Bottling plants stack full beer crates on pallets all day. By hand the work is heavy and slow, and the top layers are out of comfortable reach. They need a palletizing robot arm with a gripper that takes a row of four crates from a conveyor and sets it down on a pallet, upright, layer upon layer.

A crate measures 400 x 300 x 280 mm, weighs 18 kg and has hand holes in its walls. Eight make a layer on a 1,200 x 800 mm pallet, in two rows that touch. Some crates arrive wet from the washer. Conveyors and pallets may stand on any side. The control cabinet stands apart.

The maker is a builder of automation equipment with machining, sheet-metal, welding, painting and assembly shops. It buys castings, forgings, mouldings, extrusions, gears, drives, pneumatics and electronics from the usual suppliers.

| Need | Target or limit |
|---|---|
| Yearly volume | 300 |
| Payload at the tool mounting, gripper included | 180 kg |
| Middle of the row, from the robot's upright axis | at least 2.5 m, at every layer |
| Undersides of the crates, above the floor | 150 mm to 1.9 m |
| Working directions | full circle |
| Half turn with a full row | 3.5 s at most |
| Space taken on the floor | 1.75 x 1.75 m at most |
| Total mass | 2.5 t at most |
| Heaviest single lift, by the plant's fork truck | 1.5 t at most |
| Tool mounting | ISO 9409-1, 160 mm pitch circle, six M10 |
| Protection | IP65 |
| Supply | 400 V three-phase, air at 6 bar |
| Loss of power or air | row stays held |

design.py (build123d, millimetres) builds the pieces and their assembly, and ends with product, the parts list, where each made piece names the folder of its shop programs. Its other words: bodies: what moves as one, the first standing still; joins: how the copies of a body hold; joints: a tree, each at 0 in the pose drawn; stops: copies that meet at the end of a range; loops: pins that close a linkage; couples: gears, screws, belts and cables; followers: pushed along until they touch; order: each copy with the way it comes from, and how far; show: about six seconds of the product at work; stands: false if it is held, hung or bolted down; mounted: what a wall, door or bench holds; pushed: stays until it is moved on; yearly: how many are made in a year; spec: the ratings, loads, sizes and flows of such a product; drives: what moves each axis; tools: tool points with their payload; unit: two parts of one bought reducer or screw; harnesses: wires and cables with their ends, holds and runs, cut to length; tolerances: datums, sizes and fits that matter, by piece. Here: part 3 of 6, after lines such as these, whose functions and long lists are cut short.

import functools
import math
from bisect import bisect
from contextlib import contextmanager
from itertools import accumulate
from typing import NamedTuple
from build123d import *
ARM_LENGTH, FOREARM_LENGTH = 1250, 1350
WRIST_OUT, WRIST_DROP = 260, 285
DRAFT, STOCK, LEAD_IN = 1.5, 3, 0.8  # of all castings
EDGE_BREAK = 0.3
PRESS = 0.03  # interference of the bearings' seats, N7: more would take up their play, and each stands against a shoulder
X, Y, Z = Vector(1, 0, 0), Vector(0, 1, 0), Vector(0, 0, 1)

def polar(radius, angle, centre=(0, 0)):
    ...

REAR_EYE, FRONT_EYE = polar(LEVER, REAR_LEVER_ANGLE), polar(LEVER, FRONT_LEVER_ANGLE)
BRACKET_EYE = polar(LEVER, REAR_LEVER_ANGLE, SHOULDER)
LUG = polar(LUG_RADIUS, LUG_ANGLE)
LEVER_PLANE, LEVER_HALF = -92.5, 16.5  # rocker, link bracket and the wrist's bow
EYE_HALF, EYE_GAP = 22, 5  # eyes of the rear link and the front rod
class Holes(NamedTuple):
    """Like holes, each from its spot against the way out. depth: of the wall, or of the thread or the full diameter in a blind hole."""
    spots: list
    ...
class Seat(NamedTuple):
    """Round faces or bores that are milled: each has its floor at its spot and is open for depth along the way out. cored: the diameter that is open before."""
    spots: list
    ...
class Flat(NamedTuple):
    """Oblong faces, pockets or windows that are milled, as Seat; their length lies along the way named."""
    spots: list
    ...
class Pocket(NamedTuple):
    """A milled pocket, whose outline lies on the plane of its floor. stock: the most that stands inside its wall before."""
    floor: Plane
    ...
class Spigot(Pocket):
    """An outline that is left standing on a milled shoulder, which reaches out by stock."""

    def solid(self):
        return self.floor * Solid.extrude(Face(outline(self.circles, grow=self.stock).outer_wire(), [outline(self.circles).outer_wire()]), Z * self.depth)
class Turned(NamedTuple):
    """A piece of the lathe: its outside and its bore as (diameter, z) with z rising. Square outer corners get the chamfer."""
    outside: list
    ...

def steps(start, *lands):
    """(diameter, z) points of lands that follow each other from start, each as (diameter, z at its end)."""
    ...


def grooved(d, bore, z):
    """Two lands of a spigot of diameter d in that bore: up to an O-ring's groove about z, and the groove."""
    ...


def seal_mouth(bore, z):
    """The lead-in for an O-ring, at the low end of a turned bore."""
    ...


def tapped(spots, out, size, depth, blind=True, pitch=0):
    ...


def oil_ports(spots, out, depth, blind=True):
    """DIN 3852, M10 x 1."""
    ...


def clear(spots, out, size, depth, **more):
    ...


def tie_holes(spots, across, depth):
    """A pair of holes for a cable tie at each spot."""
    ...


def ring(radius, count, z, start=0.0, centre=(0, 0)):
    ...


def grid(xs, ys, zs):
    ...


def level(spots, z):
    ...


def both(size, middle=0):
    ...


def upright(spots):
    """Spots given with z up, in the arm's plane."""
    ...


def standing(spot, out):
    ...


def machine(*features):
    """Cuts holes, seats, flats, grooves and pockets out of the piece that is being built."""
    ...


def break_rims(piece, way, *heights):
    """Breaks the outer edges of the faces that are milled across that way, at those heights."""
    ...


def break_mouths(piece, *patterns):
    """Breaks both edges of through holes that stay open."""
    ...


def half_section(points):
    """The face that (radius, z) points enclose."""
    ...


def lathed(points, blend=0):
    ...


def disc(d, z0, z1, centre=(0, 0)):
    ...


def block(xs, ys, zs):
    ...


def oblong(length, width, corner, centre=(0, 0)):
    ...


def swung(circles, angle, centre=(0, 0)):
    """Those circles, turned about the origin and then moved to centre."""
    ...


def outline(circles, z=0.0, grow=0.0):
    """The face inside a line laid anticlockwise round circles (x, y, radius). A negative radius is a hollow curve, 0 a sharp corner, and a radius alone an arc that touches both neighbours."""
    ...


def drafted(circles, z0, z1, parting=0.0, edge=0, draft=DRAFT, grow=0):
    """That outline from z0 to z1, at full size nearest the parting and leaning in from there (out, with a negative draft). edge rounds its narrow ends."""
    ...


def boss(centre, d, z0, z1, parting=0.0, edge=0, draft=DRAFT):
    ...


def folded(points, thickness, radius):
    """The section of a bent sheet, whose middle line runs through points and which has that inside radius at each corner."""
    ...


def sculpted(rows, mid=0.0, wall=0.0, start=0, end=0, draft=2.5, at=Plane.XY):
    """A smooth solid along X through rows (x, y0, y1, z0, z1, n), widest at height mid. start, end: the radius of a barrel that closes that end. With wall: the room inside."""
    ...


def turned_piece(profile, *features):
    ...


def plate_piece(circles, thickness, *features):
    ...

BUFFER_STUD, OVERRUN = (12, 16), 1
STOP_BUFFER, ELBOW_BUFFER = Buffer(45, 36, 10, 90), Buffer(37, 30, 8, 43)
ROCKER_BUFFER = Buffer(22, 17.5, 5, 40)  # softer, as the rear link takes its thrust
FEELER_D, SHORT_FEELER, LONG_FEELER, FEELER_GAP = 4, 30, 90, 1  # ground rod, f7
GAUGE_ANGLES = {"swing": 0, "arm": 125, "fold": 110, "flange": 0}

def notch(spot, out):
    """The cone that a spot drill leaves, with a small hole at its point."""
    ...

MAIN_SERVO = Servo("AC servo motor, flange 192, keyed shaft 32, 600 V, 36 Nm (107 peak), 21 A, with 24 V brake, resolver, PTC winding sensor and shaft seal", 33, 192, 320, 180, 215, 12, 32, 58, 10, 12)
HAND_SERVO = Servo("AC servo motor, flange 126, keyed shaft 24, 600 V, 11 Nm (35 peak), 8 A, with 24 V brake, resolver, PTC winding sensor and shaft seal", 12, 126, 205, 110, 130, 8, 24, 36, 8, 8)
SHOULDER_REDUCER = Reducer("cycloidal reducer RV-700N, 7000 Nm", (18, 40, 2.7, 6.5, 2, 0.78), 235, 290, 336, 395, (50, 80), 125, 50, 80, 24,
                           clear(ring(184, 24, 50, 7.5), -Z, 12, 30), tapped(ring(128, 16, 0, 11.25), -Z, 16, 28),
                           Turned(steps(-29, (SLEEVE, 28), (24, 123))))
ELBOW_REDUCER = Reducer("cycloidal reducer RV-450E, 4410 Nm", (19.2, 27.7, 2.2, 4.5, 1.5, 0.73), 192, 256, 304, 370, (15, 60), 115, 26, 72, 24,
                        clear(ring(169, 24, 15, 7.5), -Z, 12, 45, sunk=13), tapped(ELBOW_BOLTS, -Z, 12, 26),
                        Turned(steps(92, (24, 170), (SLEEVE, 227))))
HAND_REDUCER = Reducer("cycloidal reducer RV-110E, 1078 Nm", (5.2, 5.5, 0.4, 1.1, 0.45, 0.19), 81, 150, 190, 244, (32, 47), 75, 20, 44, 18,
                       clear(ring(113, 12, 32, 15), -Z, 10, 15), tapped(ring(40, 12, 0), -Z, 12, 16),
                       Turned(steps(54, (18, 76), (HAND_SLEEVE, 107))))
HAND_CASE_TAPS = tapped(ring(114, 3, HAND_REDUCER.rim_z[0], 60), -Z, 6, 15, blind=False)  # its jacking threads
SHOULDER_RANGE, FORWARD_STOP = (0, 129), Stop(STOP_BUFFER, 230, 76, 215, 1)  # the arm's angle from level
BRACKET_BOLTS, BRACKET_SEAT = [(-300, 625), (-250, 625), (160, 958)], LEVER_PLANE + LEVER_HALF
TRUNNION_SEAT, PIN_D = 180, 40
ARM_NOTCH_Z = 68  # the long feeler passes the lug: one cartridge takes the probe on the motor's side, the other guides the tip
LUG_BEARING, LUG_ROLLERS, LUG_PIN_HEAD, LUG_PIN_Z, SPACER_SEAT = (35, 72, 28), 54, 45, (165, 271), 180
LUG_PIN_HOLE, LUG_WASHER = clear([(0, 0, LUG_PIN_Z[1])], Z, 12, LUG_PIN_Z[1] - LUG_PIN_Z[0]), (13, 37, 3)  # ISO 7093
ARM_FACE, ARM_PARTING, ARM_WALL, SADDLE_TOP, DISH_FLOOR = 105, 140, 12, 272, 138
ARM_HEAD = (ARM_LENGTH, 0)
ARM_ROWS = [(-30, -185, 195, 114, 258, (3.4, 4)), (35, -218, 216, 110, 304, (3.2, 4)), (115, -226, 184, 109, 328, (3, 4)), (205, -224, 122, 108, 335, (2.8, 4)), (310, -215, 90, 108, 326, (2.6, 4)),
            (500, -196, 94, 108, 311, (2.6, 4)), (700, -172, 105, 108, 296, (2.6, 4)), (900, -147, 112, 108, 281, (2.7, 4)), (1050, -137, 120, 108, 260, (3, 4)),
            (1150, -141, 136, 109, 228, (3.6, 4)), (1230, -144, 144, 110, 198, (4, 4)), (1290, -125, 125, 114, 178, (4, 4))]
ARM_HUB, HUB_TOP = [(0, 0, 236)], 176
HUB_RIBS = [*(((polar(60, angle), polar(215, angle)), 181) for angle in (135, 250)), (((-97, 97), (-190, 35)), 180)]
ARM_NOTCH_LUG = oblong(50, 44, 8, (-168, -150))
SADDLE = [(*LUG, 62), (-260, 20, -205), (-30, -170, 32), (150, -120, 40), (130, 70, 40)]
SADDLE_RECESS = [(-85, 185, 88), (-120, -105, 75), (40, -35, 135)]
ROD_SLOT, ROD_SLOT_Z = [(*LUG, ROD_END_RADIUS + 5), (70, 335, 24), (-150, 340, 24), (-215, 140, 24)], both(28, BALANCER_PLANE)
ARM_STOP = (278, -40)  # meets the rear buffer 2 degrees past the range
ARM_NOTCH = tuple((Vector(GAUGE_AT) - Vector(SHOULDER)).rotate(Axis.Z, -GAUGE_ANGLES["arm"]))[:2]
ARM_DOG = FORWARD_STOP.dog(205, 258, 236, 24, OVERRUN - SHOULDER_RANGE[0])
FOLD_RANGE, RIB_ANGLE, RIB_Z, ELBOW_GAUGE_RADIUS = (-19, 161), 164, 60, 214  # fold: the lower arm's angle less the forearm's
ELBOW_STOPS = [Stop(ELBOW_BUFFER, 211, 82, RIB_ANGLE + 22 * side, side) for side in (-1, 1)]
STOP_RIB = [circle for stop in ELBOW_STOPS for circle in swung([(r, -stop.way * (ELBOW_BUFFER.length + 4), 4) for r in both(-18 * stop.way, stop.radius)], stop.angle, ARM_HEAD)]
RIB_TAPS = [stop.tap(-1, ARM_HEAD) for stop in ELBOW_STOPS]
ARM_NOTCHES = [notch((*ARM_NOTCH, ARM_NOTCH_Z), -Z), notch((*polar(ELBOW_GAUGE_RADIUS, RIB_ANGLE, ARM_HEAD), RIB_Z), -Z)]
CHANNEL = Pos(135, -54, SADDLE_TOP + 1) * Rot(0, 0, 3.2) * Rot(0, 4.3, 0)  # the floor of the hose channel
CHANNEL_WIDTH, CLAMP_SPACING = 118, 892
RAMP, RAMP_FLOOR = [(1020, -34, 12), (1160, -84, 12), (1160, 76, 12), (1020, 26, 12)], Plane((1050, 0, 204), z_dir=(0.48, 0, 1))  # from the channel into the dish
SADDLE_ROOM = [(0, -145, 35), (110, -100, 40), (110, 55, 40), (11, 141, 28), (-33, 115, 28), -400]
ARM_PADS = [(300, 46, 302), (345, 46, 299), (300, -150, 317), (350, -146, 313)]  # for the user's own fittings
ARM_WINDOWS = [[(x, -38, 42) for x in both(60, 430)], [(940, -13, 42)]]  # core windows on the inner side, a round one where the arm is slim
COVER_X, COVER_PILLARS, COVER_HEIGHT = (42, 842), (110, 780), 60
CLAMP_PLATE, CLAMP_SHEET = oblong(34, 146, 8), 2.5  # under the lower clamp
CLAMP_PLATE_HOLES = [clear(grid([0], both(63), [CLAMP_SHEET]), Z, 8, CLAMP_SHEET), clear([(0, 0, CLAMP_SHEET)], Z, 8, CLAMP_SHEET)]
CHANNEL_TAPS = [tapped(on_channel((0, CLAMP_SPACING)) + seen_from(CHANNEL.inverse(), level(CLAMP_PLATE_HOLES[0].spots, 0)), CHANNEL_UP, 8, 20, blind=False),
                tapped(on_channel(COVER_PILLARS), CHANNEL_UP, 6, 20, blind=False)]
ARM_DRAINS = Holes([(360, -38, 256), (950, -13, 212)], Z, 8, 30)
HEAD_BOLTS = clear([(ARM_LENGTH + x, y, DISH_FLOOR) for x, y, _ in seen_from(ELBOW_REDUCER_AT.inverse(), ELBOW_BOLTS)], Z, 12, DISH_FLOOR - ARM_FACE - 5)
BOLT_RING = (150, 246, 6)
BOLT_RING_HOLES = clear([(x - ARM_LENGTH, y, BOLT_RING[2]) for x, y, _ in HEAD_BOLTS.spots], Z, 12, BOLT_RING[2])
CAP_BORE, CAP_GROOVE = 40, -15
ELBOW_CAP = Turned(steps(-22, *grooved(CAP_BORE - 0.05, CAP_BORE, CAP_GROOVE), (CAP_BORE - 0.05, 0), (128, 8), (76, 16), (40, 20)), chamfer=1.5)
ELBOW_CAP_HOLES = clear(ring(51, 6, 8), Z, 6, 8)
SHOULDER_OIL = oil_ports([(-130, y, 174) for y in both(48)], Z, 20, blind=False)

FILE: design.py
ARM_CUTS = [Seat([(0, 0, ARM_FACE)], -Z, 408, STOCK, 326),
            Seat([(0, 0, ARM_FACE + 21)], -Z, SHOULDER_REDUCER.case, 21, 326, fit=True, seal=True),
            tapped(level(SHOULDER_REDUCER.case_bolts.spots, ARM_FACE), -Z, 12, 24),
            Seat([(*ARM_HEAD, ARM_FACE)], -Z, 290, STOCK, 246),
            Seat([(*ARM_HEAD, ARM_FACE + 5)], -Z, ELBOW_REDUCER.carrier, 5, fit=True),
            Seat([(*ARM_HEAD, DISH_FLOOR)], Z, 248, STOCK + 1),
            Seat([(*ARM_HEAD, ARM_FACE + 4)], Z, CAP_BORE, DISH_FLOOR - ARM_FACE - 4, fit=True, seal=True),
            HEAD_BOLTS, tapped(ring(51, 6, DISH_FLOOR, 0, ARM_HEAD), Z, 6, 12),
            Seat([(*LUG, LUG_PIN_Z[1])], Z, 60, STOCK), Seat([(*LUG, SPACER_SEAT)], Z, LUG_PIN_HEAD, LUG_PIN_Z[1] - SPACER_SEAT, fit=True),
            Seat([(*LUG, LUG_PIN_Z[0] - 1)], Z, LUG_BEARING[0], SPACER_SEAT - LUG_PIN_Z[0] + 1, fit=True, deep=True), tapped([(*LUG, LUG_PIN_Z[0] - 1)], Z, LUG_PIN_HOLE.screw, 33),
            Seat(SHOULDER_OIL.spots, Z, 24, STOCK), SHOULDER_OIL,
            Seat([(*ARM_STOP, ARM_NOTCH_Z), *ARM_NOTCHES[1].spots], -Z, 84, STOCK), *ARM_NOTCHES, *RIB_TAPS]


def arm_window(circles, z0, z1, grow=0):
    return drafted(circles, z0, z1, ARM_PARTING, grow=grow)

@functools.cache
def arm_skin():
    with BuildPart() as skin:
        add(sculpted(ARM_ROWS, ARM_PARTING))
        add(drafted(SADDLE_RECESS, SADDLE_TOP - 0.5, 360, edge=8, draft=-10), mode=Mode.SUBTRACT)
        add(drafted(SADDLE, 129, SADDLE_TOP, ARM_PARTING, edge=10))
        add(boss(LUG, 84, SADDLE_TOP - 4, LUG_PIN_Z[1] + STOCK, edge=1.5, draft=3))
        add(drafted(ARM_HUB, 107, HUB_TOP, ARM_PARTING, edge=12))
        add(drafted(ARM_NOTCH_LUG, 118, 162, ARM_PARTING, edge=4))
        add(boss(ARM_HEAD, 302, 107, 192, ARM_PARTING, edge=8))
        add([boss((0, 0), 404, ARM_FACE - STOCK, 125, ARM_PARTING), boss(ARM_HEAD, 282, ARM_FACE - STOCK, 125, ARM_PARTING)])
        add(drafted([(*ARM_STOP, 26), (*ARM_NOTCH, 13)], ARM_NOTCH_Z - STOCK, 125, ARM_PARTING, edge=3))
        add([FORWARD_STOP.cast(ARM_DOG, ARM_PARTING, FORWARD_STOP.z - STOP_BUFFER.d / 2 - 1), ELBOW_STOPS[0].cast(STOP_RIB, 125, RIB_Z - STOCK)])
        add([boss(spot, 26, 255, spot[2], edge=2, draft=3) for spot in ARM_PADS])
        for ends, top in HUB_RIBS:
            add(drafted([(*spot, 5) for spot in ends], 170, top, edge=3))
        add(CHANNEL * drafted(oblong(1080, CHANNEL_WIDTH, 10, (510, 0)), 0, 90, edge=3, draft=-2), mode=Mode.SUBTRACT)
        add(drafted(RAMP, 130, 300, draft=-6).split(RAMP_FLOOR), mode=Mode.SUBTRACT)
        add(boss(ARM_HEAD, 254, DISH_FLOOR + STOCK, 300, draft=-4), mode=Mode.SUBTRACT)
        add(boss(ARM_HEAD, ELBOW_REDUCER.carrier - 2 * STOCK, 90, ARM_FACE + 2, ARM_PARTING, draft=-5), mode=Mode.SUBTRACT)
        add(CHANNEL * drafted(CLAMP_PLATE, -8, 0, -8, draft=8, grow=1))  # pad for the lower clamp
        add(CHANNEL * drafted(CLAMP_PLATE, -CLAMP_SHEET, 80, draft=-6, grow=3), mode=Mode.SUBTRACT)
    return skin.part


@functools.cache
def arm_room():
    rows = [(-20, -160, 70, 150, 250, (3.4, 4)), (60, -185, 110, 140, 280, (3.2, 4)), (205, -210, 104, 121, 321, (2.8, 4))]
    rows += [(x, y0 + ARM_WALL, y1 - ARM_WALL, z0 + ARM_WALL, z1 - ARM_WALL, (n[0] - 0.2, n[1])) for x, y0, y1, z0, z1, n in ARM_ROWS[4:10]]
    with BuildPart() as room:
        add(sculpted(rows, ARM_PARTING + 18))
        extrude(outline(SADDLE_ROOM, 160), 100, dir=Z)
        add(CHANNEL * drafted(oblong(1400, CHANNEL_WIDTH + 2 * ARM_WALL, 20, (400, 0)), -15, 90, -15, edge=10, draft=-2), mode=Mode.SUBTRACT)
        add(disc(440, SADDLE_TOP - 16, 400), mode=Mode.SUBTRACT)
        add([disc(416, 0, 170), disc(290, 0, 300, ARM_HEAD), disc(500, 0, 132, ARM_HEAD)], mode=Mode.SUBTRACT)
        add(drafted(RAMP, 120, 300, draft=-6, grow=ARM_WALL).split(RAMP_FLOOR.offset(-ARM_WALL)), mode=Mode.SUBTRACT)
        add([arm_window(window, 70, ARM_PARTING) for window in ARM_WINDOWS])
    return room.part


def arm_hub_room():
    return lathed([(0, ARM_FACE - STOCK), (165, ARM_FACE - STOCK), (165, 122), (171, 125), (171, 141), (198, 143), (198, 154), (194, 158), (20, 158), (16, 163), (0, 163)])


def arm_slot():
    return drafted(ROD_SLOT, ARM_PARTING, ROD_SLOT_Z[1]) & block(both(400), both(400), ROD_SLOT_Z)


def make_lower_arm():
    with BuildPart() as arm:
        add(arm_skin())
        add([arm_room(), arm_hub_room(), arm_slot()], mode=Mode.SUBTRACT)
        machine(ARM_DRAINS, *ARM_CUTS, *CHANNEL_TAPS)
        break_rims(arm, Z, ARM_FACE, ARM_NOTCH_Z)
    return arm.part


def make_clamp_plate():
    return plate_piece(CLAMP_PLATE, CLAMP_SHEET, *CLAMP_PLATE_HOLES)


def make_bolt_ring():
    bore, outside, thickness = BOLT_RING
    with BuildPart() as plate:
        with BuildSketch():
            Circle(outside / 2)
            Circle(bore / 2, mode=Mode.SUBTRACT)
        extrude(amount=thickness)
        machine(BOLT_RING_HOLES)
    return plate.part


def make_elbow_cap():
    return turned_piece(ELBOW_CAP, ELBOW_CAP_HOLES)


COVER_SHEET, COVER_BEND = 1.5, 2
COVER_LINE = [(-56, -24), (-56, COVER_SHEET / 2), (56, COVER_SHEET / 2), (56, -24)]
COVER_HOLES = clear(grid(COVER_PILLARS, [0], [COVER_SHEET]), Z, 6, COVER_SHEET)


def make_arm_cover():
    with BuildPart() as cover:
        extrude(Plane.YZ.offset(COVER_X[0]) * folded(COVER_LINE, COVER_SHEET, COVER_BEND), COVER_X[1] - COVER_X[0], dir=X)
        chamfer(cover.faces().filter_by(Plane.YZ).edges(), EDGE_BREAK)
        machine(COVER_HOLES)
    return cover.part


# ---------------------------------------------------------------- forearm, from the elbow along x
ELBOW_ROWS = [(-187, -187, 187, -70, 44, 5), (40, -183, 190, -70, 44, 5), (130, -146, 195, -69, 45, 5), (190, -116, 198, -67, 54, 5), (250, -90, 200, -64, 84, 5)]
FOREARM_ROWS = [ELBOW_ROWS[-1], (320, -64, 199, -64, 84, 5), (400, -41, 197, -64, 81, 5), (500, -20, 185, -64, 70, 5), (650, -8, 154, -64, 68, 5), (800, -10, 121, -64, 66, 5),
                (1000, -22, 89, -63, 64, 5), (1180, -35, 67, -62, 62, 5), (1240, -35, 67, -62, 62, 5)]
TIP_ROWS = [FOREARM_ROWS[-1], (1300, -49, 61, -61, 61, 5), (FOREARM_LENGTH + 57, -57, 57, -60, 60, 5)]
SHELL_WALL, BOND_LINE, SPIGOT = 7, 0.15, 60
SHELL_X = FOREARM_ROWS[0][0], FOREARM_ROWS[-1][0]
ELBOW_SEAT, ROCKER_BEARING, ROCKER_BEARING_AT = 50, (250, 310, 25), -84
# Both joints are bonded on milled spigots, sockets and shoulders, which set the forearm's length and keep its two axes parallel; dowel holes in the side walls are reamed through both pieces once they are bonded
JOINT_SECTIONS = [(238, 128, 36, (69, 10)), (84, 106, 26, (16, 0))]  # of the spigots: along y, along z, corner, middle


def joint(kind, k, x, out, depth, stock, play=0):
    width, height, corner, middle = JOINT_SECTIONS[k]
    return kind(Plane((x, *middle), Y, out), oblong(width + 2 * play, height + 2 * play, corner + play), depth, stock)


SPIGOTS = [joint(Spigot, 0, SHELL_X[0], X, SPIGOT, 48), joint(Spigot, 1, SHELL_X[1], -X, SPIGOT, 18)]
SHELL_SOCKETS = [joint(Pocket, k, x - side * (SPIGOT + STOCK), X * side, SPIGOT + STOCK, 2 * STOCK, BOND_LINE) for k, (x, side) in enumerate(zip(SHELL_X, (-1, 1)))]
SHELL_ENDS = [Flat([(SHELL_X[0], 55, 9)], -X, 300, 160, STOCK, along=Y), Flat([(SHELL_X[1], 16, 0)], X, 112, 134, STOCK, along=Y)]
JOINT_PIN = (16, 26)
JOINT_PINS = [[Holes(grid([x], ys, [z]), Z * math.copysign(1, z), JOINT_PIN[0], JOINT_PIN[1] + 4, reamed=True) for z in zs] for x, ys, zs in ((282, (15, 123), (85, -65)), (1208, (16,), (63, -63)))]
MOTOR_FLANGE_DEPTH, FLANGE_GROOVE = 43, -8
NIP = 0.2  # the rocker's seat and the motor flange's journal are so much shorter than the bearing, so that the screws clamp its rings
MOTOR_FLANGE = Turned(steps(-14, *grooved(99.96, 100, FLANGE_GROOVE), (99.96, NIP), (ROCKER_BEARING[0], ROCKER_BEARING[2]), (272, MOTOR_FLANGE_DEPTH)),
                      steps(-14, (56, 20), (68, MOTOR_FLANGE_DEPTH - 5), (MAIN_SERVO.spigot, MOTOR_FLANGE_DEPTH)))
MOTOR_FLANGE_BOLTS = clear(ring(108, 8, MOTOR_FLANGE_DEPTH, 22.5), Z, 10, MOTOR_FLANGE_DEPTH, sunk=11)
MOTOR_FLANGE_TAPS = tapped(level(MAIN_SERVO.bolts.spots, MOTOR_FLANGE_DEPTH), Z, 12, 25)
ELBOW_POCKET = [(188, -72, 16), (235, -30, 16), (235, 152, 20), (135, 152, 22), -183]
ELBOW_VENTS = Holes([(195, 70, -68), (150, 155, -68)], -Z, 9.5, 128)  # they also hold it in the fixture
ELBOW_DOGS = [stop.dog(190, 232, 216, 26, fold + stop.way * OVERRUN) for stop, fold in zip(ELBOW_STOPS, FOLD_RANGE)]
BUFFER_WAY = ELBOW_STOPS[1]._replace(way=-1).dog(186, 244, 244, 34, FOLD_RANGE[1] + OVERRUN + 1)  # a recess in which rib and buffer reach the second dog
DOG_ROOT = ELBOW_STOPS[0].dog(150, 237, 221, 29, FOLD_RANGE[0] + 0.5)
# The controller limits shoulder and elbow together, so that the forearm stays well off the line of the rocker's front lever, where the parallelogram would lie flat.
# Just past each end of that range, a buffer on a lug of the housing's far face meets the rocker
FOREARM_RANGE = (-105, 19)  # its angle from level: the lower arm's angle less the fold
FOREARM_STOPS = [angle + side * OVERRUN for angle, side in zip(FOREARM_RANGE, (-1, 1))]
FAR_LUG_RADIUS, FAR_LUG_ANGLE, FAR_LUG_WIDTH, FAR_LUG_TIP, FAR_LUG_STEP = 210, -18, 36, -107, -78
FAR_LUG = swung(oblong(34, FAR_LUG_WIDTH + 2 * STOCK + 2, 4, (FAR_LUG_RADIUS + 2, 0)), FAR_LUG_ANGLE)
FAR_LUG_TAPS = [tapped([(*polar(FAR_LUG_WIDTH / 2, angle, polar(FAR_LUG_RADIUS, FAR_LUG_ANGLE)), LEVER_PLANE)], Vector(polar(1, angle)), BUFFER_STUD[0], FAR_LUG_WIDTH, blind=False)
                for angle in both(90, FAR_LUG_ANGLE)]  # one hole, from either flank
FAR_LUG_FLANKS = [Flat(level([tuple(Vector(tap.spots[0]) + tap.out * 12)], FAR_LUG_STEP), -Z, 24, 66, FAR_LUG_STEP - FAR_LUG_TIP + 1, along=tap.out) for tap in FAR_LUG_TAPS]
EAR_ANGLE = RIB_ANGLE + GAUGE_ANGLES["fold"]
GAUGE_EAR, EAR_Z = swung(oblong(66, 36, 12, (ELBOW_GAUGE_RADIUS - 15, 0)), EAR_ANGLE), (RIB_Z - FEELER_GAP - LONG_FEELER, 37)
ELBOW_GAUGES = [tapped([(*polar(ELBOW_GAUGE_RADIUS, EAR_ANGLE), z)], Z * side, 12, 16) for z, side in zip(EAR_Z, (-1, 1))]
EAR_HOLE = Holes(ELBOW_GAUGES[1].spots, Z, 8, EAR_Z[1] - EAR_Z[0])
ELBOW_CUTS = [Seat([(0, 0, ELBOW_SEAT)], Z, 376, STOCK + 3, 290),
              Seat([(0, 0, -8)], Z, ELBOW_REDUCER.case, ELBOW_SEAT + 8, 290, fit=True, seal=True),
              tapped(level(ELBOW_REDUCER.case_bolts.spots, ELBOW_SEAT), Z, 12, 27),
              Seat([(0, 0, ROCKER_BEARING_AT)], -Z, 280, STOCK, 56),
              Seat([(0, 0, ROCKER_BEARING_AT + 15)], -Z, 100, 15, 56, fit=True, seal=True),
              *(Seat(gauge.spots, gauge.out, 26, STOCK) for gauge in ELBOW_GAUGES), *FAR_LUG_FLANKS,
              tapped(level(MOTOR_FLANGE_BOLTS.spots, ROCKER_BEARING_AT), -Z, 10, 22)]
CLIP_TAP = tapped([(*polar(184, -74.5), 0)], Vector(polar(1, -74.5)), 8, 14)  # where neither arm of the rocker comes
ELBOW_OIL = [oil_ports([tuple(out * 182 - Z * 28)], out, 13) for out in (Vector(polar(1, 146)), CLIP_TAP.out)]  # filler, and drain
ELBOW_OIL_WAYS = [Holes(port.spots, port.out, 9, 42) for port in ELBOW_OIL]
ELBOW_RIM_FACES = [*(Seat(port.spots, port.out, 20, 8) for port in ELBOW_OIL), Seat(CLIP_TAP.spots, CLIP_TAP.out, 32, 6)]


def joint_blank(k, x0, x1, stock):
    """A spigot as it is cast; with negative stock, a socket as it is cored."""
    width, height, corner, middle = JOINT_SECTIONS[k]
    return Solid.extrude(Plane((x0, *middle), Y, X) * outline(oblong(width, height, corner), grow=stock), X * (x1 - x0))


def end_stock(body, side):
    return Solid.extrude(body.faces().sort_by(Axis.X)[-(side > 0)], X * side * STOCK)


@functools.cache
def shell_room():
    """The inside of the forearm's shell, which narrows to the cored socket at each end."""
    (x0, x1), collar, window = SHELL_X, SPIGOT + 2 * STOCK, SHELL_WINDOW.spots[0]
    with BuildPart() as room:
        add(sculpted(FOREARM_ROWS, wall=SHELL_WALL) & block((x0 + collar, x1 - collar), both(300), both(300)))
        add([joint_blank(0, x0 - 8, x0 + collar + 1, -STOCK), joint_blank(1, x1 - collar - 1, x1 + 8, -STOCK)])
        add(boss(window, WINDOW_PAD, WINDOW_PAD_Z, window[2], window[2], draft=WINDOW_PAD_SLOPE), mode=Mode.SUBTRACT)
    return room.part


@functools.cache
def elbow_skin():
    body = sculpted(ELBOW_ROWS, start=187)
    with BuildPart() as housing:
        add([body, end_stock(body, 1), joint_blank(0, SHELL_X[0], SHELL_X[0] + SPIGOT, STOCK)])
        add(drafted(BUFFER_WAY, 52, 100, draft=-3), mode=Mode.SUBTRACT)
        add(boss((0, 0), 364, 0, ELBOW_SEAT + STOCK))
        add(boss((0, 0), 274, ROCKER_BEARING_AT - STOCK, -20))
        add([drafted(DOG_ROOT, -20, 44), drafted(GAUGE_EAR, EAR_Z[0] - STOCK, EAR_Z[1] + STOCK, edge=3)])
        add([stop.cast(dog, 36, stop.z + ELBOW_BUFFER.d / 2 + 1) for stop, dog in zip(ELBOW_STOPS, ELBOW_DOGS)])
        add(drafted(FAR_LUG, FAR_LUG_TIP, -45, edge=2))
    return housing.part


def elbow_rooms():
    return [lathed([(0, -87), (30, -87), (30, -48), (130, -48), (146, -30), (149, ELBOW_SEAT + STOCK), (0, ELBOW_SEAT + STOCK)]),
            sculpted([(196, -70, 170, -48, 30, 4), (245, -42, 176, -45, 54, 4), (SHELL_X[0] + SPIGOT + 5, -39, 177, -45, 62, 4)]) + drafted(ELBOW_POCKET, -40, 24, edge=8)]


def make_elbow_housing():
    with BuildPart() as housing:
        add(elbow_skin())
        add(elbow_rooms(), mode=Mode.SUBTRACT)
        machine(ELBOW_VENTS, *ELBOW_CUTS, SPIGOTS[0], *ELBOW_RIM_FACES, *ELBOW_GAUGES, EAR_HOLE, FAR_LUG_TAPS[0], CLIP_TAP, *ELBOW_OIL_WAYS, *ELBOW_OIL, ELBOW_WINDOW, *JOINT_PINS[0])
    return housing.part


def make_motor_flange():
    return turned_piece(MOTOR_FLANGE, MOTOR_FLANGE_BOLTS, MOTOR_FLANGE_TAPS)


class Strap(NamedTuple):
    """A flat bar across the forearm's side: the wrist motor's cables pass under it, and it carries a hose holder at its top."""
    x: float
    z: float
    ends: tuple
    screws: tuple
    holder: float

    @property
    def rim(self):
        return oblong(STRAP_WIDTH, self.ends[1] - self.ends[0], 4, (0, sum(self.ends) / 2))

    @property
    def holes(self):
        return (clear(grid([0], self.screws, [STRAP_SHEET]), Z, 6, STRAP_SHEET), clear([(0, self.holder, STRAP_SHEET)], Z, 8, STRAP_SHEET),
                tie_holes([(0, sum(self.screws) / 2, STRAP_SHEET)], Y, STRAP_SHEET))


STRAP_SHEET, STRAP_WIDTH = 4, 42
UPPER_STRAP, LOWER_STRAP = Strap(500, 86, (68, 252), (88, 142), 238), Strap(1135, 79, (-24, 136), (-4, 48), 122)
FOREARM_CLAMP = Pos(335, 152, 85) * Rot(0, 0, 18)
SHELL_TAPS = [*(tapped(grid([s.x], s.screws, [s.z]), Z, 6, 12) for s in (UPPER_STRAP, LOWER_STRAP)), tapped([tuple(FOREARM_CLAMP.position)], Z, 8, 24, blind=False)]
ARM_GROMMET = (50, 14)
SHELL_WINDOW, ELBOW_WINDOW = Holes([(430, 85, 82)], Z, ARM_GROMMET[0], 20), Holes([(205, -122, -8)], -Y, ARM_GROMMET[0], 78)  # for the elbow motor's cables
WINDOW_PAD, WINDOW_PAD_Z, WINDOW_PAD_SLOPE = 140, 65, 55  # inside, the shell's wall is thickened round its window


@functools.cache
def shell_skin():
    body = sculpted(FOREARM_ROWS)
    with BuildPart() as skin:
        add([body, end_stock(body, -1), end_stock(body, 1)])
        for holes, d in zip(SHELL_TAPS, (20, 20, 44)):
            for spot in holes.spots:
                add(boss(spot, d, 40, spot[2], draft=2), clean=False)
    return skin.part


def make_forearm_shell():
    with BuildPart() as shell:
        add(shell_skin())
        add(shell_room(), mode=Mode.SUBTRACT)
        machine(*SHELL_ENDS, *SHELL_SOCKETS, *SHELL_TAPS, *JOINT_PINS[0], *JOINT_PINS[1], SHELL_WINDOW)
    return shell.part


def make_upper_strap():
    return plate_piece(UPPER_STRAP.rim, STRAP_SHEET, *UPPER_STRAP.holes)


def make_lower_strap():
    return plate_piece(LOWER_STRAP.rim, STRAP_SHEET, *LOWER_STRAP.holes)


TIP, TIP_HALF = (FOREARM_LENGTH, 0), 62
BEARING = (40, 80, 30.2)  # 3208: bore, outside, width
TIP_BORE = Seat([(*TIP, BEARING[2] - TIP_HALF - 1)], Z, 70, 2 * TIP_HALF - BEARING[2] + 1, 58)  # cut with the first seat; the second is clocked on it
TIP_DRAIN = Holes([(1288, -48, 0)], -Y, 6, 36)
TIP_CUTS = [cut for side in (1, -1) for cut in (Seat([(*TIP, side * TIP_HALF)], Z * side, 112, STOCK, 58),
                                                Seat([(*TIP, side * (TIP_HALF - BEARING[2]))], Z * side, BEARING[1] - PRESS, BEARING[2], 60, fit=True))]


def tip_room():
    return sculpted([(SHELL_X[1] - SPIGOT - 5, -16, 48, -43, 43, 4), (1260, -18, 48, -43, 43, 4), (1292, -20, 40, -38, 38, 3)])


@functools.cache
def tip_skin():
    body = sculpted(TIP_ROWS, end=57)
    with BuildPart() as tip:
        add([body, end_stock(body, -1), joint_blank(1, SHELL_X[1] - SPIGOT, SHELL_X[1], STOCK)])
        add(boss(TIP, 106, *both(TIP_HALF + STOCK)))
        add(boss(TIP, 62, -70, 70, draft=-2), mode=Mode.SUBTRACT)
    return tip.part


def make_forearm_tip():
    with BuildPart() as tip:
        add(tip_skin())
        add(tip_room(), mode=Mode.SUBTRACT)
        machine(*TIP_CUTS, TIP_BORE, SPIGOTS[1], *JOINT_PINS[1], TIP_DRAIN)
    return tip.part


# ---------------------------------------------------------------- levelling links, each about its middle plane
EYE_R, LEVER_WEB = 60, 14
CAP_BOLTS = clear(ring(48.5, 4, 6, 45), Z, 6, 6, cone=True)
BEARING_AT = -16  # the shoulder in each eye
CAP_SPIGOT = EYE_HALF - BEARING_AT - BEARING[2]
BEARING_CAP = Turned(steps(-CAP_SPIGOT, (BEARING[1] - 0.15, 0), (114, 6)), steps(-CAP_SPIGOT, (68, 0), (0, 6)))
SPACER_LENGTH = EYE_GAP + EYE_HALF + BEARING_AT
PIN_SPACER = Turned(steps(0, (52, SPACER_LENGTH)), steps(0, (PIN_D + 0.1, SPACER_LENGTH)))
LINK_PIN = Turned(steps(0.5 - 2 * LEVER_HALF, (PIN_D - 0.02, SPACER_LENGTH + BEARING[2]), (52, SPACER_LENGTH + BEARING[2] + 5)), chamfer=1)
LINK_PIN_TAP = tapped([(0, 0, LINK_PIN.outside[0][1])], -Z, 10, 28)
PIN_WASHER = Turned(steps(0, (92, 4), (56, 8)), chamfer=1)
PIN_WASHER_HOLE = clear([(0, 0, 8)], Z, 10, 8, cone=True)


def eye_cuts(spots):
    """An eye that holds a bearing under a cap on +z."""
    return [Seat(level(spots, -EYE_HALF), -Z, 124, STOCK, 60), Seat(level(spots, EYE_HALF), Z, 124, STOCK, 60),
            Seat(level(spots, BEARING_AT), Z, BEARING[1] - PRESS, EYE_HALF - BEARING_AT, 60, fit=True),
            tapped([(x + u, y + v, EYE_HALF) for x, y in spots for u, v, _ in CAP_BOLTS.spots], Z, 6, 13)]


def pin_cuts(spots, z=0.0):
    """A boss that holds a link pin."""
    return [Seat(level(spots, z - LEVER_HALF), -Z, 104, STOCK), Seat(level(spots, z + LEVER_HALF), Z, 104, STOCK), Seat(level(spots, z - LEVER_HALF - 0.5), Z, PIN_D, 2 * LEVER_HALF + 0.5, fit=True)]


def cast_eye(spot):
    add(boss(spot, 2 * EYE_R - 3, *both(EYE_HALF + STOCK)))
    add(boss(spot, 66, -40, 40, draft=-2), mode=Mode.SUBTRACT)


def make_bearing_cap():
    return turned_piece(BEARING_CAP, CAP_BOLTS)


def make_pin_spacer():
    return turned_piece(PIN_SPACER)


def make_link_pin():
    return turned_piece(LINK_PIN, LINK_PIN_TAP)


def make_pin_washer():
    return turned_piece(PIN_WASHER, PIN_WASHER_HOLE)


LINK_EYES = [(0, 0), (ARM_LENGTH, 0)]
LINK = [(0, 0, EYE_R), (168, -106, -135), (625, -1300, -1410), (1082, -106, -135), (ARM_LENGTH, 0, EYE_R), (625, -735, 950)]
LINK_POCKET = [(88, 52, 20), -1600, (1162, 52, 20), (625, -735, 936)]
LINK_CUTS = eye_cuts(LINK_EYES)


@functools.cache
def link_casting():
    with BuildPart() as link:
        add(drafted(LINK, -20, 20, edge=5))
        add([drafted(LINK_POCKET, z0, z1, edge=6, draft=-8) for z0, z1 in ((6, 21), (-21, -6))], mode=Mode.SUBTRACT)
        for spot in LINK_EYES:
            cast_eye(spot)
    return link.part


def make_rear_link():
    with BuildPart() as link:
        add(link_casting())
        machine(*LINK_CUTS)
        break_rims(link, Z, *both(EYE_HALF))
    return link.part


ROCKER_HUB, DOG_FILLET, DOG_CORNER = 192, 6, 7


def rocker_dog(side, reach, *back):
    """A step from the rocker's hub outward, which the forearm's lower (side -1) or upper buffer meets squarely. back: the curve that leads on into the flank."""
    face = FAR_LUG_WIDTH / 2 + ROCKER_BUFFER.length
    root = math.sqrt((ROCKER_HUB + DOG_FILLET) ** 2 - (face - DOG_FILLET) ** 2)
    circles = [(root, face - DOG_FILLET, -DOG_FILLET), (reach, face + DOG_CORNER, DOG_CORNER), *back]
    return swung([(x, side * y, r) for x, y, r in circles], FAR_LUG_ANGLE + FOREARM_STOPS[side > 0])[::side]


ROCKER_DOGS = rocker_dog(-1, 221, (182, 139, -30)), rocker_dog(1, 226)
ROCKER_OUTLINE = [(0, 0, ROCKER_HUB), *ROCKER_DOGS[1], (505, -55, -300), (*FRONT_EYE, EYE_R), (-55, 705, -500), (*REAR_EYE, EYE_R), (-532, -175, -350), *ROCKER_DOGS[0]]
ROCKER_POCKETS = [[(-185, 130, 56), (-120, 80, 70)], [(170, 150, 58), (110, 95, 70)]]
ROCKER_HOLES = Holes([(-325, 200, LEVER_WEB), (300, 250, LEVER_WEB)], Z, 16, 2 * LEVER_WEB)
ROCKER_RING, ROCKER_RING_THICKNESS = (292, 356), 15
ROCKER_RING_HOLES = clear(ring(168, 16, ROCKER_RING_THICKNESS, 0), Z, 8, ROCKER_RING_THICKNESS)
ROCKER_CUTS = [Seat([(0, 0, NIP - LEVER_HALF)], -Z, 366, STOCK + NIP, 286),
               Seat([(0, 0, ROCKER_BEARING[2] - LEVER_HALF)], -Z, ROCKER_BEARING[1], ROCKER_BEARING[2] - NIP, 286, fit=True),
               tapped(level(ROCKER_RING_HOLES.spots, NIP - LEVER_HALF), -Z, 8, 17), *pin_cuts([REAR_EYE, FRONT_EYE]), ROCKER_HOLES]


@functools.cache
def rocker_casting():
    with BuildPart() as rocker:
        add(drafted(ROCKER_OUTLINE, *both(LEVER_WEB), edge=5))
        add([drafted(pocket, 1, 15, edge=6, draft=-15) for pocket in ROCKER_POCKETS], mode=Mode.SUBTRACT)
        add(boss((0, 0), 360, -LEVER_HALF - STOCK, 0))
        add(boss((0, 0), 340, 0, LEVER_HALF, edge=2))
        add([boss(spot, 100, *both(LEVER_HALF + STOCK)) for spot in (REAR_EYE, FRONT_EYE)])
        add(boss((0, 0), ROCKER_RING[0], -30, 30, draft=-2), mode=Mode.SUBTRACT)
    return rocker.part


def make_rocker():
    with BuildPart() as rocker:
        add(rocker_casting())
        machine(*ROCKER_CUTS)
        break_rims(rocker, Z, NIP - LEVER_HALF, *both(LEVER_HALF))
        break_mouths(rocker, ROCKER_HOLES)
    return rocker.part


def make_rocker_ring():
    with BuildPart() as keeper:
        with BuildSketch():
            Circle(ROCKER_RING[1] / 2)
            Circle(ROCKER_RING[0] / 2, mode=Mode.SUBTRACT)
        extrude(amount=ROCKER_RING_THICKNESS)
        chamfer(keeper.edges().filter_by(GeomType.CIRCLE), EDGE_BREAK)
        machine(ROCKER_RING_HOLES)
    return keeper.part


BRACKET = [(*BRACKET_BOLTS[0], 27), (*BRACKET_BOLTS[1], 27), -288, (*BRACKET_BOLTS[2], 25), -300, (*BRACKET_EYE, 56), -20, (-90, 785, 165)]
BRACKET_POCKET = [(-12, 962, 8), (42, 968, 6), (-12, 988, 8)]
BRACKET_HOLES = clear(level(BRACKET_BOLTS, -LEVER_HALF), -Z, 16, 2 * LEVER_HALF)
BRACKET_CUTS = [Seat(BRACKET_HOLES.spots, -Z, 44, STOCK), Seat(level(BRACKET_BOLTS, LEVER_HALF), Z, 44, STOCK), *pin_cuts([BRACKET_EYE]),
                BRACKET_HOLES._replace(spots=level(BRACKET_BOLTS, LEVER_HALF), out=Z), Holes([(-212, 856, LEVER_WEB)], Z, 12, 2 * LEVER_WEB)]


@functools.cache
def bracket_casting():
    with BuildPart() as bracket:
        add(drafted(BRACKET, *both(LEVER_WEB), edge=4))
        add(drafted(BRACKET_POCKET, 4, 15, edge=3, draft=-12), mode=Mode.SUBTRACT)
        add([boss(spot, 38, *both(LEVER_HALF + STOCK)) for spot in BRACKET_BOLTS])
        add(boss(BRACKET_EYE, 100, *both(LEVER_HALF + STOCK)))
    return bracket.part


def make_link_bracket():
    with BuildPart() as bracket:
        add(bracket_casting())
        machine(*BRACKET_CUTS)
        break_rims(bracket, Z, *both(LEVER_HALF))
    return bracket.part


ROD_TUBE, ROD_WALL, ROD_SOCKET, ROD_PIN_AT = 45, 3, (100, 155), 128  # the tube is light alloy
ROD_EYE = [(0, 0, EYE_R), (110, -125, -100), (125, 0, 19), (110, 125, -100)]
SOCKET_R, ROD_PIN_LENGTH = 27, 50  # the socket passes the wrist's bow with 2.5 to spare
ROD_EYE_PIN = Holes([(ROD_PIN_AT, SOCKET_R, 0)], Y, 8, 2 * SOCKET_R, reamed=True)
ROD_EYE_CUTS = [*eye_cuts([(0, 0)]), Seat([(ROD_SOCKET[1], 0, 0)], X, 60, STOCK + 3), Seat([(ROD_SOCKET[0], 0, 0)], X, ROD_TUBE + 0.2, ROD_SOCKET[1] - ROD_SOCKET[0], fit=True)]
ROD_TUBE_PINS = Holes([(x, ROD_TUBE / 2, 0) for x in (ROD_PIN_AT, FOREARM_LENGTH - ROD_PIN_AT)], Y, 8, ROD_TUBE, reamed=True)


@functools.cache
def rod_eye_casting():
    with BuildPart() as eye:
        add(drafted(ROD_EYE, -18, 18, edge=8))
        add(standing((0, 0, 0), X) * lathed([(0, 50), (16, 50), (SOCKET_R, 95), (SOCKET_R, ROD_SOCKET[1] + 1), (0, ROD_SOCKET[1] + 5)]))
        cast_eye((0, 0))
    return eye.part


def make_rod_eye():
    with BuildPart() as eye:
        add(rod_eye_casting())
        machine(*ROD_EYE_CUTS, ROD_EYE_PIN)
        break_rims(eye, Z, *both(EYE_HALF))
    return eye.part


def make_rod_tube():
    with BuildPart() as tube:
        with BuildSketch(Plane.YZ.offset(ROD_SOCKET[0])):
            Circle(ROD_TUBE / 2)
            Circle(ROD_TUBE / 2 - ROD_WALL, mode=Mode.SUBTRACT)
        extrude(amount=FOREARM_LENGTH - 2 * ROD_SOCKET[0])
        machine(ROD_TUBE_PINS)
    return tube.part


# ---------------------------------------------------------------- wrist, about the pitch axis
CUP_AT = Pos(WRIST_OUT, 0) * Rot(-90, 0, 0)
CUP_SEAT, CHEEK_INSIDE, CHEEK_FACE, CUP_HALF = -150, 69, 116, 128
CUP_PAD = oblong(70, 70, 12, (288, -92))  # round the oil plugs
CUP = [(0, -170), (126, -170), (127, 10), (142, 110), (0, 110)]
CUP_ROOM = [(0, -200), (100, -200), (100, -120), (113, -108), (114, 12), (129, 112), (129, 130), (0, 130)]
CUP_SIDE = [(140, -135.5, 20), (410, -135.5, 20), (425, 88, 14), -700, (90, 20, 24)]
CHEEK = [(4, -12, 70), -70, (165, -112, 32), (232, -90, 30), (222, 18, 30), -900]
WRIST_WINDOW = [(132, -20, 14), (238, -30, 40)]
BOW = [(0, 0, 52), (330, -20, 30), -260, (*FRONT_EYE, 54), (345, 130, 165)]
BOW_WINDOW = [(120, 55, 12), (262, 62, 16), (282, 198, 26), 600]
WRIST_LUG, WRIST_HOLDER = [(375, -5, 10), (414, 78, 16), (385, 118, 12), (365, 80, 10)], (415, 78, 24)
WRIST_HOLDER_HOLE = clear([(*WRIST_HOLDER[:2], -WRIST_HOLDER[2])], -Z, 8, 2 * WRIST_HOLDER[2])

BOW_HOLES = Holes(level([(320, 170), (95, 125)], LEVER_PLANE - LEVER_WEB), -Z, 8, 2 * LEVER_WEB)  # for the fixture
WRIST_OIL = Holes([(303, y, CUP_HALF) for y in (-78, -106)], Z, 20, 36)  # round the oil nipples, with room for a socket
TRUNNION_BOLTS = clear(ring(43, 4, 8, 45), Z, 8, 8, cone=True)
SHIM = (PIN_D, 50, 0.5)  # DIN 988; picked from 0.1 to 1 thick for the gap that is measured, so that neither bearing is pinched
WRIST_TRUNNION = Turned(steps(TIP_HALF - BEARING[2] - CHEEK_FACE, (PIN_D - 0.02, TIP_HALF + SHIM[2] - CHEEK_FACE), (51.97, 0), (114, 8)), chamfer=1)
ADAPTER_SCREWS = [polar(113, angle) for angle in (0, 120, 210)]  # uneven, so that the adapter fits only with its oil ports at their holes
GAUGE_PAD = 1.5 - CUP_HALF
GAUGE_PLATE_TAPS = tapped([(278, -112, GAUGE_PAD), (302, -74, GAUGE_PAD)], -Z, 6, 12)
WRIST_CUTS = [*(cut for side in (-1, 1) for cut in (Seat([(0, 0, side * CHEEK_FACE)], Z * side, 120, STOCK),
                                                    Seat([(0, 0, side * (CHEEK_INSIDE - 1))], Z * side, 52, CHEEK_FACE - CHEEK_INSIDE + 1, fit=True),
                                                    tapped(level(TRUNNION_BOLTS.spots, side * CHEEK_FACE), Z * side, 8, 20))),
              *pin_cuts([FRONT_EYE], LEVER_PLANE), WRIST_OIL, Flat([(280, -105, GAUGE_PAD)], -Z, 110, 120, STOCK), GAUGE_PLATE_TAPS,
              Seat([(WRIST_OUT, CUP_SEAT, 0)], -Y, 260, 8, 196), Seat([(WRIST_OUT, CUP_SEAT + 36, 0)], -Y, 206, 36, 196, fit=True),
              tapped(upright(ring(113, 12, CUP_SEAT, 15, (WRIST_OUT, 0))), -Y, 10, 23),
              tapped(upright([(WRIST_OUT + x, y, CUP_SEAT) for x, y in ADAPTER_SCREWS]), -Y, 6, 12)]


@functools.cache
def wrist_casting():
    with BuildPart() as wrist:
        add(CUP_AT * lathed(CUP))
        add(drafted(CUP_SIDE, *both(CUP_HALF)), mode=Mode.INTERSECT)
        add(drafted(CUP_PAD, *both(CUP_HALF)))
        add((drafted(CHEEK, -114, 114, edge=16) + boss((0, 0), 120, *both(CHEEK_FACE + STOCK), draft=1.2)) - block(both(400), both(400), both(CHEEK_INSIDE)))
        add(drafted(WRIST_LUG, *both(WRIST_HOLDER[2]), edge=4))
        add(CUP_AT * lathed(CUP_ROOM), mode=Mode.SUBTRACT)
        add(drafted(BOW, *both(LEVER_WEB, LEVER_PLANE), LEVER_PLANE, edge=8) - drafted(BOW_WINDOW, -120, -60, LEVER_PLANE, draft=-12))
        add(boss(FRONT_EYE, 100, *both(LEVER_HALF + STOCK, LEVER_PLANE), LEVER_PLANE))
        add(block((100, WRIST_OUT), (-60, 130), both(CHEEK_INSIDE)), mode=Mode.SUBTRACT)
        add([drafted(WRIST_WINDOW, z0, z1, draft=-4) for z0, z1 in ((60, 150), (-150, -60))], mode=Mode.SUBTRACT)
    return wrist.part


def make_wrist_trunnion():
    return turned_piece(WRIST_TRUNNION, TRUNNION_BOLTS)


def make_wrist_housing():
    with BuildPart() as wrist:
        add(wrist_casting())
        machine(*WRIST_CUTS, WRIST_HOLDER_HOLE, BOW_HOLES)
        break_rims(wrist, Z, *both(CHEEK_FACE), *both(LEVER_HALF, LEVER_PLANE))
        break_rims(wrist, Y, CUP_SEAT)
        break_mouths(wrist, BOW_HOLES, WRIST_OIL)
    return wrist.part


# Under the wrist, along the flange axis with z up from the pitch axis
ADAPTER_RIM, HAND_MOTOR_SEAT = CUP_SEAT - 10, -90
HAND_REDUCER_AT = ADAPTER_RIM - HAND_REDUCER.rim_z[1]
ADAPTER_TOP, OIL_CEILING = -69, -126
MOTOR_ADAPTER = Turned(steps(ADAPTER_RIM, (252, CUP_SEAT), (205.9, ADAPTER_TOP)),
                       seal_mouth(HAND_REDUCER.case, ADAPTER_RIM) + [(HAND_REDUCER.case, OIL_CEILING)]
                       + steps(OIL_CEILING, (44, -112), (52, HAND_MOTOR_SEAT - 5), (HAND_SERVO.spigot, HAND_MOTOR_SEAT), (164, ADAPTER_TOP)))
ADAPTER_OIL = oil_ports([(x - WRIST_OUT, -97, y) for x, y, _ in WRIST_OIL.spots], -Y, 15)
# A way leads from the reducer's room to each port. That to the upper one leans past the lower, and starts on a spot face
OIL_WAY_LEAN, OIL_WAY_SUNK = 27, 3


def oil_way(port, lean, mouth_z):
    out = -Z.rotate(Axis.Y, lean)
    length = (mouth_z - port[2]) / out.Z
    return Holes([tuple(Vector(port) + Y * (ADAPTER_OIL.depth + 1) + out * length)], out, 5, length, blind=True)


ADAPTER_OIL_WAYS = [oil_way(ADAPTER_OIL.spots[0], OIL_WAY_LEAN, OIL_CEILING + OIL_WAY_SUNK), oil_way(ADAPTER_OIL.spots[1], 0, OIL_CEILING)]
OIL_WAY_FACE = Seat(ADAPTER_OIL_WAYS[0].spots, ADAPTER_OIL_WAYS[0].out, 12, 7)
ADAPTER_HOLES = clear(level(HAND_REDUCER.case_bolts.spots, ADAPTER_RIM), -Z, 10, 10)
ADAPTER_BOLTS = clear(level(ADAPTER_SCREWS, ADAPTER_RIM), -Z, 6, 10, cone=True)
ADAPTER_TAPS = tapped(level(HAND_SERVO.bolts.spots, HAND_MOTOR_SEAT), Z, 8, 18)
FLANGE_LENGTH, FLANGE_PLATE, FLANGE_FLOOR, FLANGE_PILOT = WRIST_DROP + HAND_REDUCER_AT, 16, 61, 100
TOOL_FLANGE = Turned(steps(0, (200, FLANGE_PLATE), (124, FLANGE_LENGTH), (HAND_REDUCER.bore - 0.03, FLANGE_LENGTH + 6)), steps(0, (FLANGE_PILOT, FLANGE_FLOOR), (0, FLANGE_LENGTH + 6)))
FLANGE_TAPS = tapped(ring(80, 6, 0), -Z, 10, FLANGE_PLATE, blind=False)  # ISO 9409-1-160-6-M10
FLANGE_DOWEL = Holes([(*polar(80, 90), 0)], -Z, 10, FLANGE_PLATE, reamed=True)
DOWEL_POSITION = 0.04  # the zone that holds the dowel hole to face and pilot, in the flange and in the gripper's ring
FLANGE_BOLTS = clear(level(HAND_REDUCER.carrier_bolts.spots, FLANGE_FLOOR), -Z, 12, FLANGE_LENGTH - FLANGE_FLOOR)  # class 12.9, as on every reducer: their friction holds 3.9 kNm
UNION_BOLTS = clear(ring(86, 2, 0, 30), -Z, 6, FLANGE_PLATE, sunk=7)
UNION_DOWEL = Holes([(*polar(86, 150), 0)], -Z, 6, FLANGE_PLATE, reamed=True)
FLANGE_DRAIN = oil_ports([(0, 0, FLANGE_FLOOR)], -Z, FLANGE_LENGTH + 6 - FLANGE_FLOOR, blind=False)  # reached through the gripper's beam


def make_motor_adapter():
    return turned_piece(MOTOR_ADAPTER, ADAPTER_HOLES, ADAPTER_BOLTS, ADAPTER_TAPS, OIL_WAY_FACE, *ADAPTER_OIL_WAYS, ADAPTER_OIL)


def make_tool_flange():
    return turned_piece(TOOL_FLANGE, FLANGE_TAPS, FLANGE_DOWEL, FLANGE_BOLTS, UNION_BOLTS, UNION_DOWEL, FLANGE_DRAIN)


# The rotary union carries air and signals to the gripper, so that the flange turns freely.
UNION_TOP = HAND_REDUCER_AT + HAND_REDUCER.rim_z[0]
UNION_SPLIT, UNION_BOTTOM = -218, FLANGE_PLATE - WRIST_DROP
UNION_HOLES = clear(level(HAND_CASE_TAPS.spots, UNION_TOP - 5), -Z, 6, 5)  # in lugs between the reducer's screws
UNION_TAPS = tapped(level(UNION_BOLTS.spots, UNION_BOTTOM), -Z, 6, 13)
UNION_SLOT = Flat(level(UNION_DOWEL.spots, UNION_BOTTOM + 8), -Z, 14, UNION_DOWEL.d + 0.02, 8, 2, Vector(UNION_DOWEL.spots[0]).normalized())  # radial: the flange's hub centres the rotor, and the dowel only clocks it
UNION_PORT = oil_ports([(*polar(103, -100), -203)], Vector(polar(1, -100)), 8.5, blind=False)  # its grease port
UNION_INLETS = [(160, y, -165) for y in both(11)]  # air and signals, facing up
UNION_OUTLETS = [(-118, y, -256) for y in both(11)]  # facing -x
# A plate on the wrist's far side holds the flange's gauge over a notch in the union's rotor, which is dowelled to the flange
UNION_D, FLANGE_GAUGE_Z, GAUGE_PLATE_THICKNESS = 210, -228, 10
GAUGE_PLATE = [(WRIST_OUT, FLANGE_GAUGE_Z, 13), (302, -112, 12), (302, -74, 12), (266, -74, 12)]
GAUGE_PLATE_HOLES = clear(level(GAUGE_PLATE_TAPS.spots, 0), -Z, 6, GAUGE_PLATE_THICKNESS, cone=True)
FLANGE_GAUGE = tapped([(WRIST_OUT, FLANGE_GAUGE_Z, 0)], -Z, 12, GAUGE_PLATE_THICKNESS, blind=False)


def make_gauge_plate():
    return plate_piece(GAUGE_PLATE, GAUGE_PLATE_THICKNESS, GAUGE_PLATE_HOLES, FLANGE_GAUGE)


def make_union_stator():
    body = Turned(steps(UNION_SPLIT - 30, (160, UNION_SPLIT), (206, UNION_TOP)), steps(UNION_SPLIT - 30, (140, -210), (HAND_REDUCER.case, UNION_TOP)))
    with BuildPart() as stator:
        revolve(half_section(body.points()), Axis.Z)
        add(block((98, 175), both(20), (-208, -182)))
        with BuildSketch(Plane.XY.offset(UNION_TOP)):
            with PolarLocations(110, 3, 60):
                RectangleRounded(23, 22, 3)
        extrude(amount=-UNION_HOLES.depth)
        add([disc(16, -182, z, (x, y)) for x, y, z in UNION_INLETS])
        machine(UNION_HOLES, UNION_PORT)
    return stator.part


def make_union_rotor():
    body = Turned(steps(UNION_BOTTOM, (UNION_D, UNION_SPLIT - 0.5)), steps(UNION_BOTTOM, (124.1, UNION_SPLIT - 30.5), (160.1, UNION_SPLIT - 0.5)), 1)
    with BuildPart() as rotor:
        revolve(half_section(body.points()), Axis.Z)
        add([standing(spot, X) * disc(16, 0, 20) for spot in UNION_OUTLETS])
        machine(UNION_TAPS, UNION_SLOT, notch((0, UNION_D / 2, FLANGE_GAUGE_Z), Y))
    return rotor.part


# ---------------------------------------------------------------- gripper, from the middle of the flange's face; pieces of the right half are turned round for the left
class AirCylinder(NamedTuple):
    """With the mounting sizes of ISO 15552; front face at z = 0, rod toward +z."""
    name: str
    kg: float
    bore: float
    size: float
    length: float
    bolt_pitch: float
    screw: int
    nose: tuple  # diameter, length
    rod: float
    thread: tuple  # diameter, pitch, length
    head: float  # from the front face to the bore
    piston_at: float  # its front face, as drawn
    rod_end: float  # the thread's shoulder

    @property
    def taps(self):
        return tapped(grid(both(self.bolt_pitch / 2), both(self.bolt_pitch / 2), [0]), Z, self.screw, 18)

    @property
    def ports(self):
        """The front and the rear working port, G 3/8."""
        return tapped([(self.size / 2, y, z) for y, z in ((-11, -14), (11, 14 - self.length))], X, AIR_PORT[0], 10, pitch=AIR_PORT[1])

    def rooms(self, play):
        ducts = [disc(5, *sorted((z, -self.head - STROKE / 2)), (x - 15, y)) for x, y, z in self.ports.spots]
        return [disc(self.bore, -self.head - STROKE - AIR_PISTON, -self.head), disc(self.rod + play, -self.head - 1, self.nose[1]), *ducts]


# A one-way throttle in each working port meters the air that leaves, and so sets the speed in that direction
AIR_PORT, THROTTLE_MOUTH = (16.66, 1.34), (22, 0, 12)
STROKE, AIR_PISTON, END_CAP = 100, 26, 36
BEAM_Z, BEAM_HALF = (-86, -50), 425
# The ring takes the flange's pilot and dowel, and the spacers stand in reamed holes of ring and beam, so that the torque passes by form
RING_THICKNESS, SPACER_SPIGOT = 8, 16
DIAMOND_PIN_LENGTH, DIAMOND_SHANK, DIAMOND = 20, 8, [(7, 0), (0, 4.5), (-7, 0), (0, -4.5)]  # the pilot centres the ring, and the relieved dowel only clocks it
FLANGE_RING = Turned(steps(-RING_THICKNESS, (200, 0), (FLANGE_PILOT - 0.03, 6)), steps(-RING_THICKNESS, (88, 6)), 0.8)
RING_HOLES = [Holes(level(holes.spots, -RING_THICKNESS), -Z, d, RING_THICKNESS, reamed=True) for holes, d in ((FLANGE_TAPS, SPACER_SPIGOT), (FLANGE_DOWEL, DIAMOND_SHANK))]
SPACER = Turned(steps(-10, (SPACER_SPIGOT + 0.03, 0), (32, -BEAM_Z[1] - RING_THICKNESS), (SPACER_SPIGOT - 0.03, -BEAM_Z[1] - 1)), steps(-10, (11, -BEAM_Z[1] - 1)))
LIFT_AT, FOOT_Z, FOOT_FLOOR = 385, (-236, -196), 10
FRAME_HALF, FRAME_WIDTH, FRAME_Z, FRAME_SHEET = 860, 260, (-316, -236), 3
FRAME_TUBE, FRAME_WALL, FRAME_CORNER, BRIDGE_Z = (40, FRAME_Z[1] - FRAME_Z[0]), 4, 8, (-310, -302)
RAIL_X, RAIL_Y, BED_Z, RAIL_Z, CARRIAGE_Z, CARRIER_Z = (570, 850), (FRAME_WIDTH - FRAME_TUBE[0]) / 2, -335, -363, -380, -395
JAW_X, JAW_WIDTH, JAW_BOTTOM, CARRIAGE_AT = (635, 665), 240, -775, 655
CLAMP_AXIS, MOUNT_X, LUG_X = -360, (330, 370), (600, 630)
CRATE, CRATE_TOP, JAW_RESERVE = (300, 400, 280), -508, 10
# The lift's rods are its guide columns: each runs in two bushes 80 apart, which keep side loads off piston and seals. It strokes at pick and place, with the arm at rest.
# On the way, 1 g sideways on frame and crates puts 4.9 kN (5 MPa) on a bush and bends the rods to 105 MPa.
LIFT_CYLINDER = AirCylinder("guided air cylinder 63 x 100, 6 bar, with a 32 rod in two PTFE-lined bushes, end cushions and piloted check valves", 4, 63, 75, 221, 56.5, 8, (45, 44), 32, (16, 2, 32),
                            70, -70, BEAM_Z[1] - FOOT_Z[0] - FOOT_FLOOR)
LIFT_BUSH, LIFT_BUSHES_AT = (LIFT_CYLINDER.rod + 0.05, 36, 30), (12, -68)
LIFT_ROD_TAP = tapped([(0, 0, LIFT_CYLINDER.rod_end)], Z, LIFT_CYLINDER.thread[0], LIFT_CYLINDER.thread[2])
LIFT_BARREL, CUSHION_PORT = 69, tapped([(-LIFT_CYLINDER.size / 2, 0, -20)], -X, 10, 10, pitch=1)
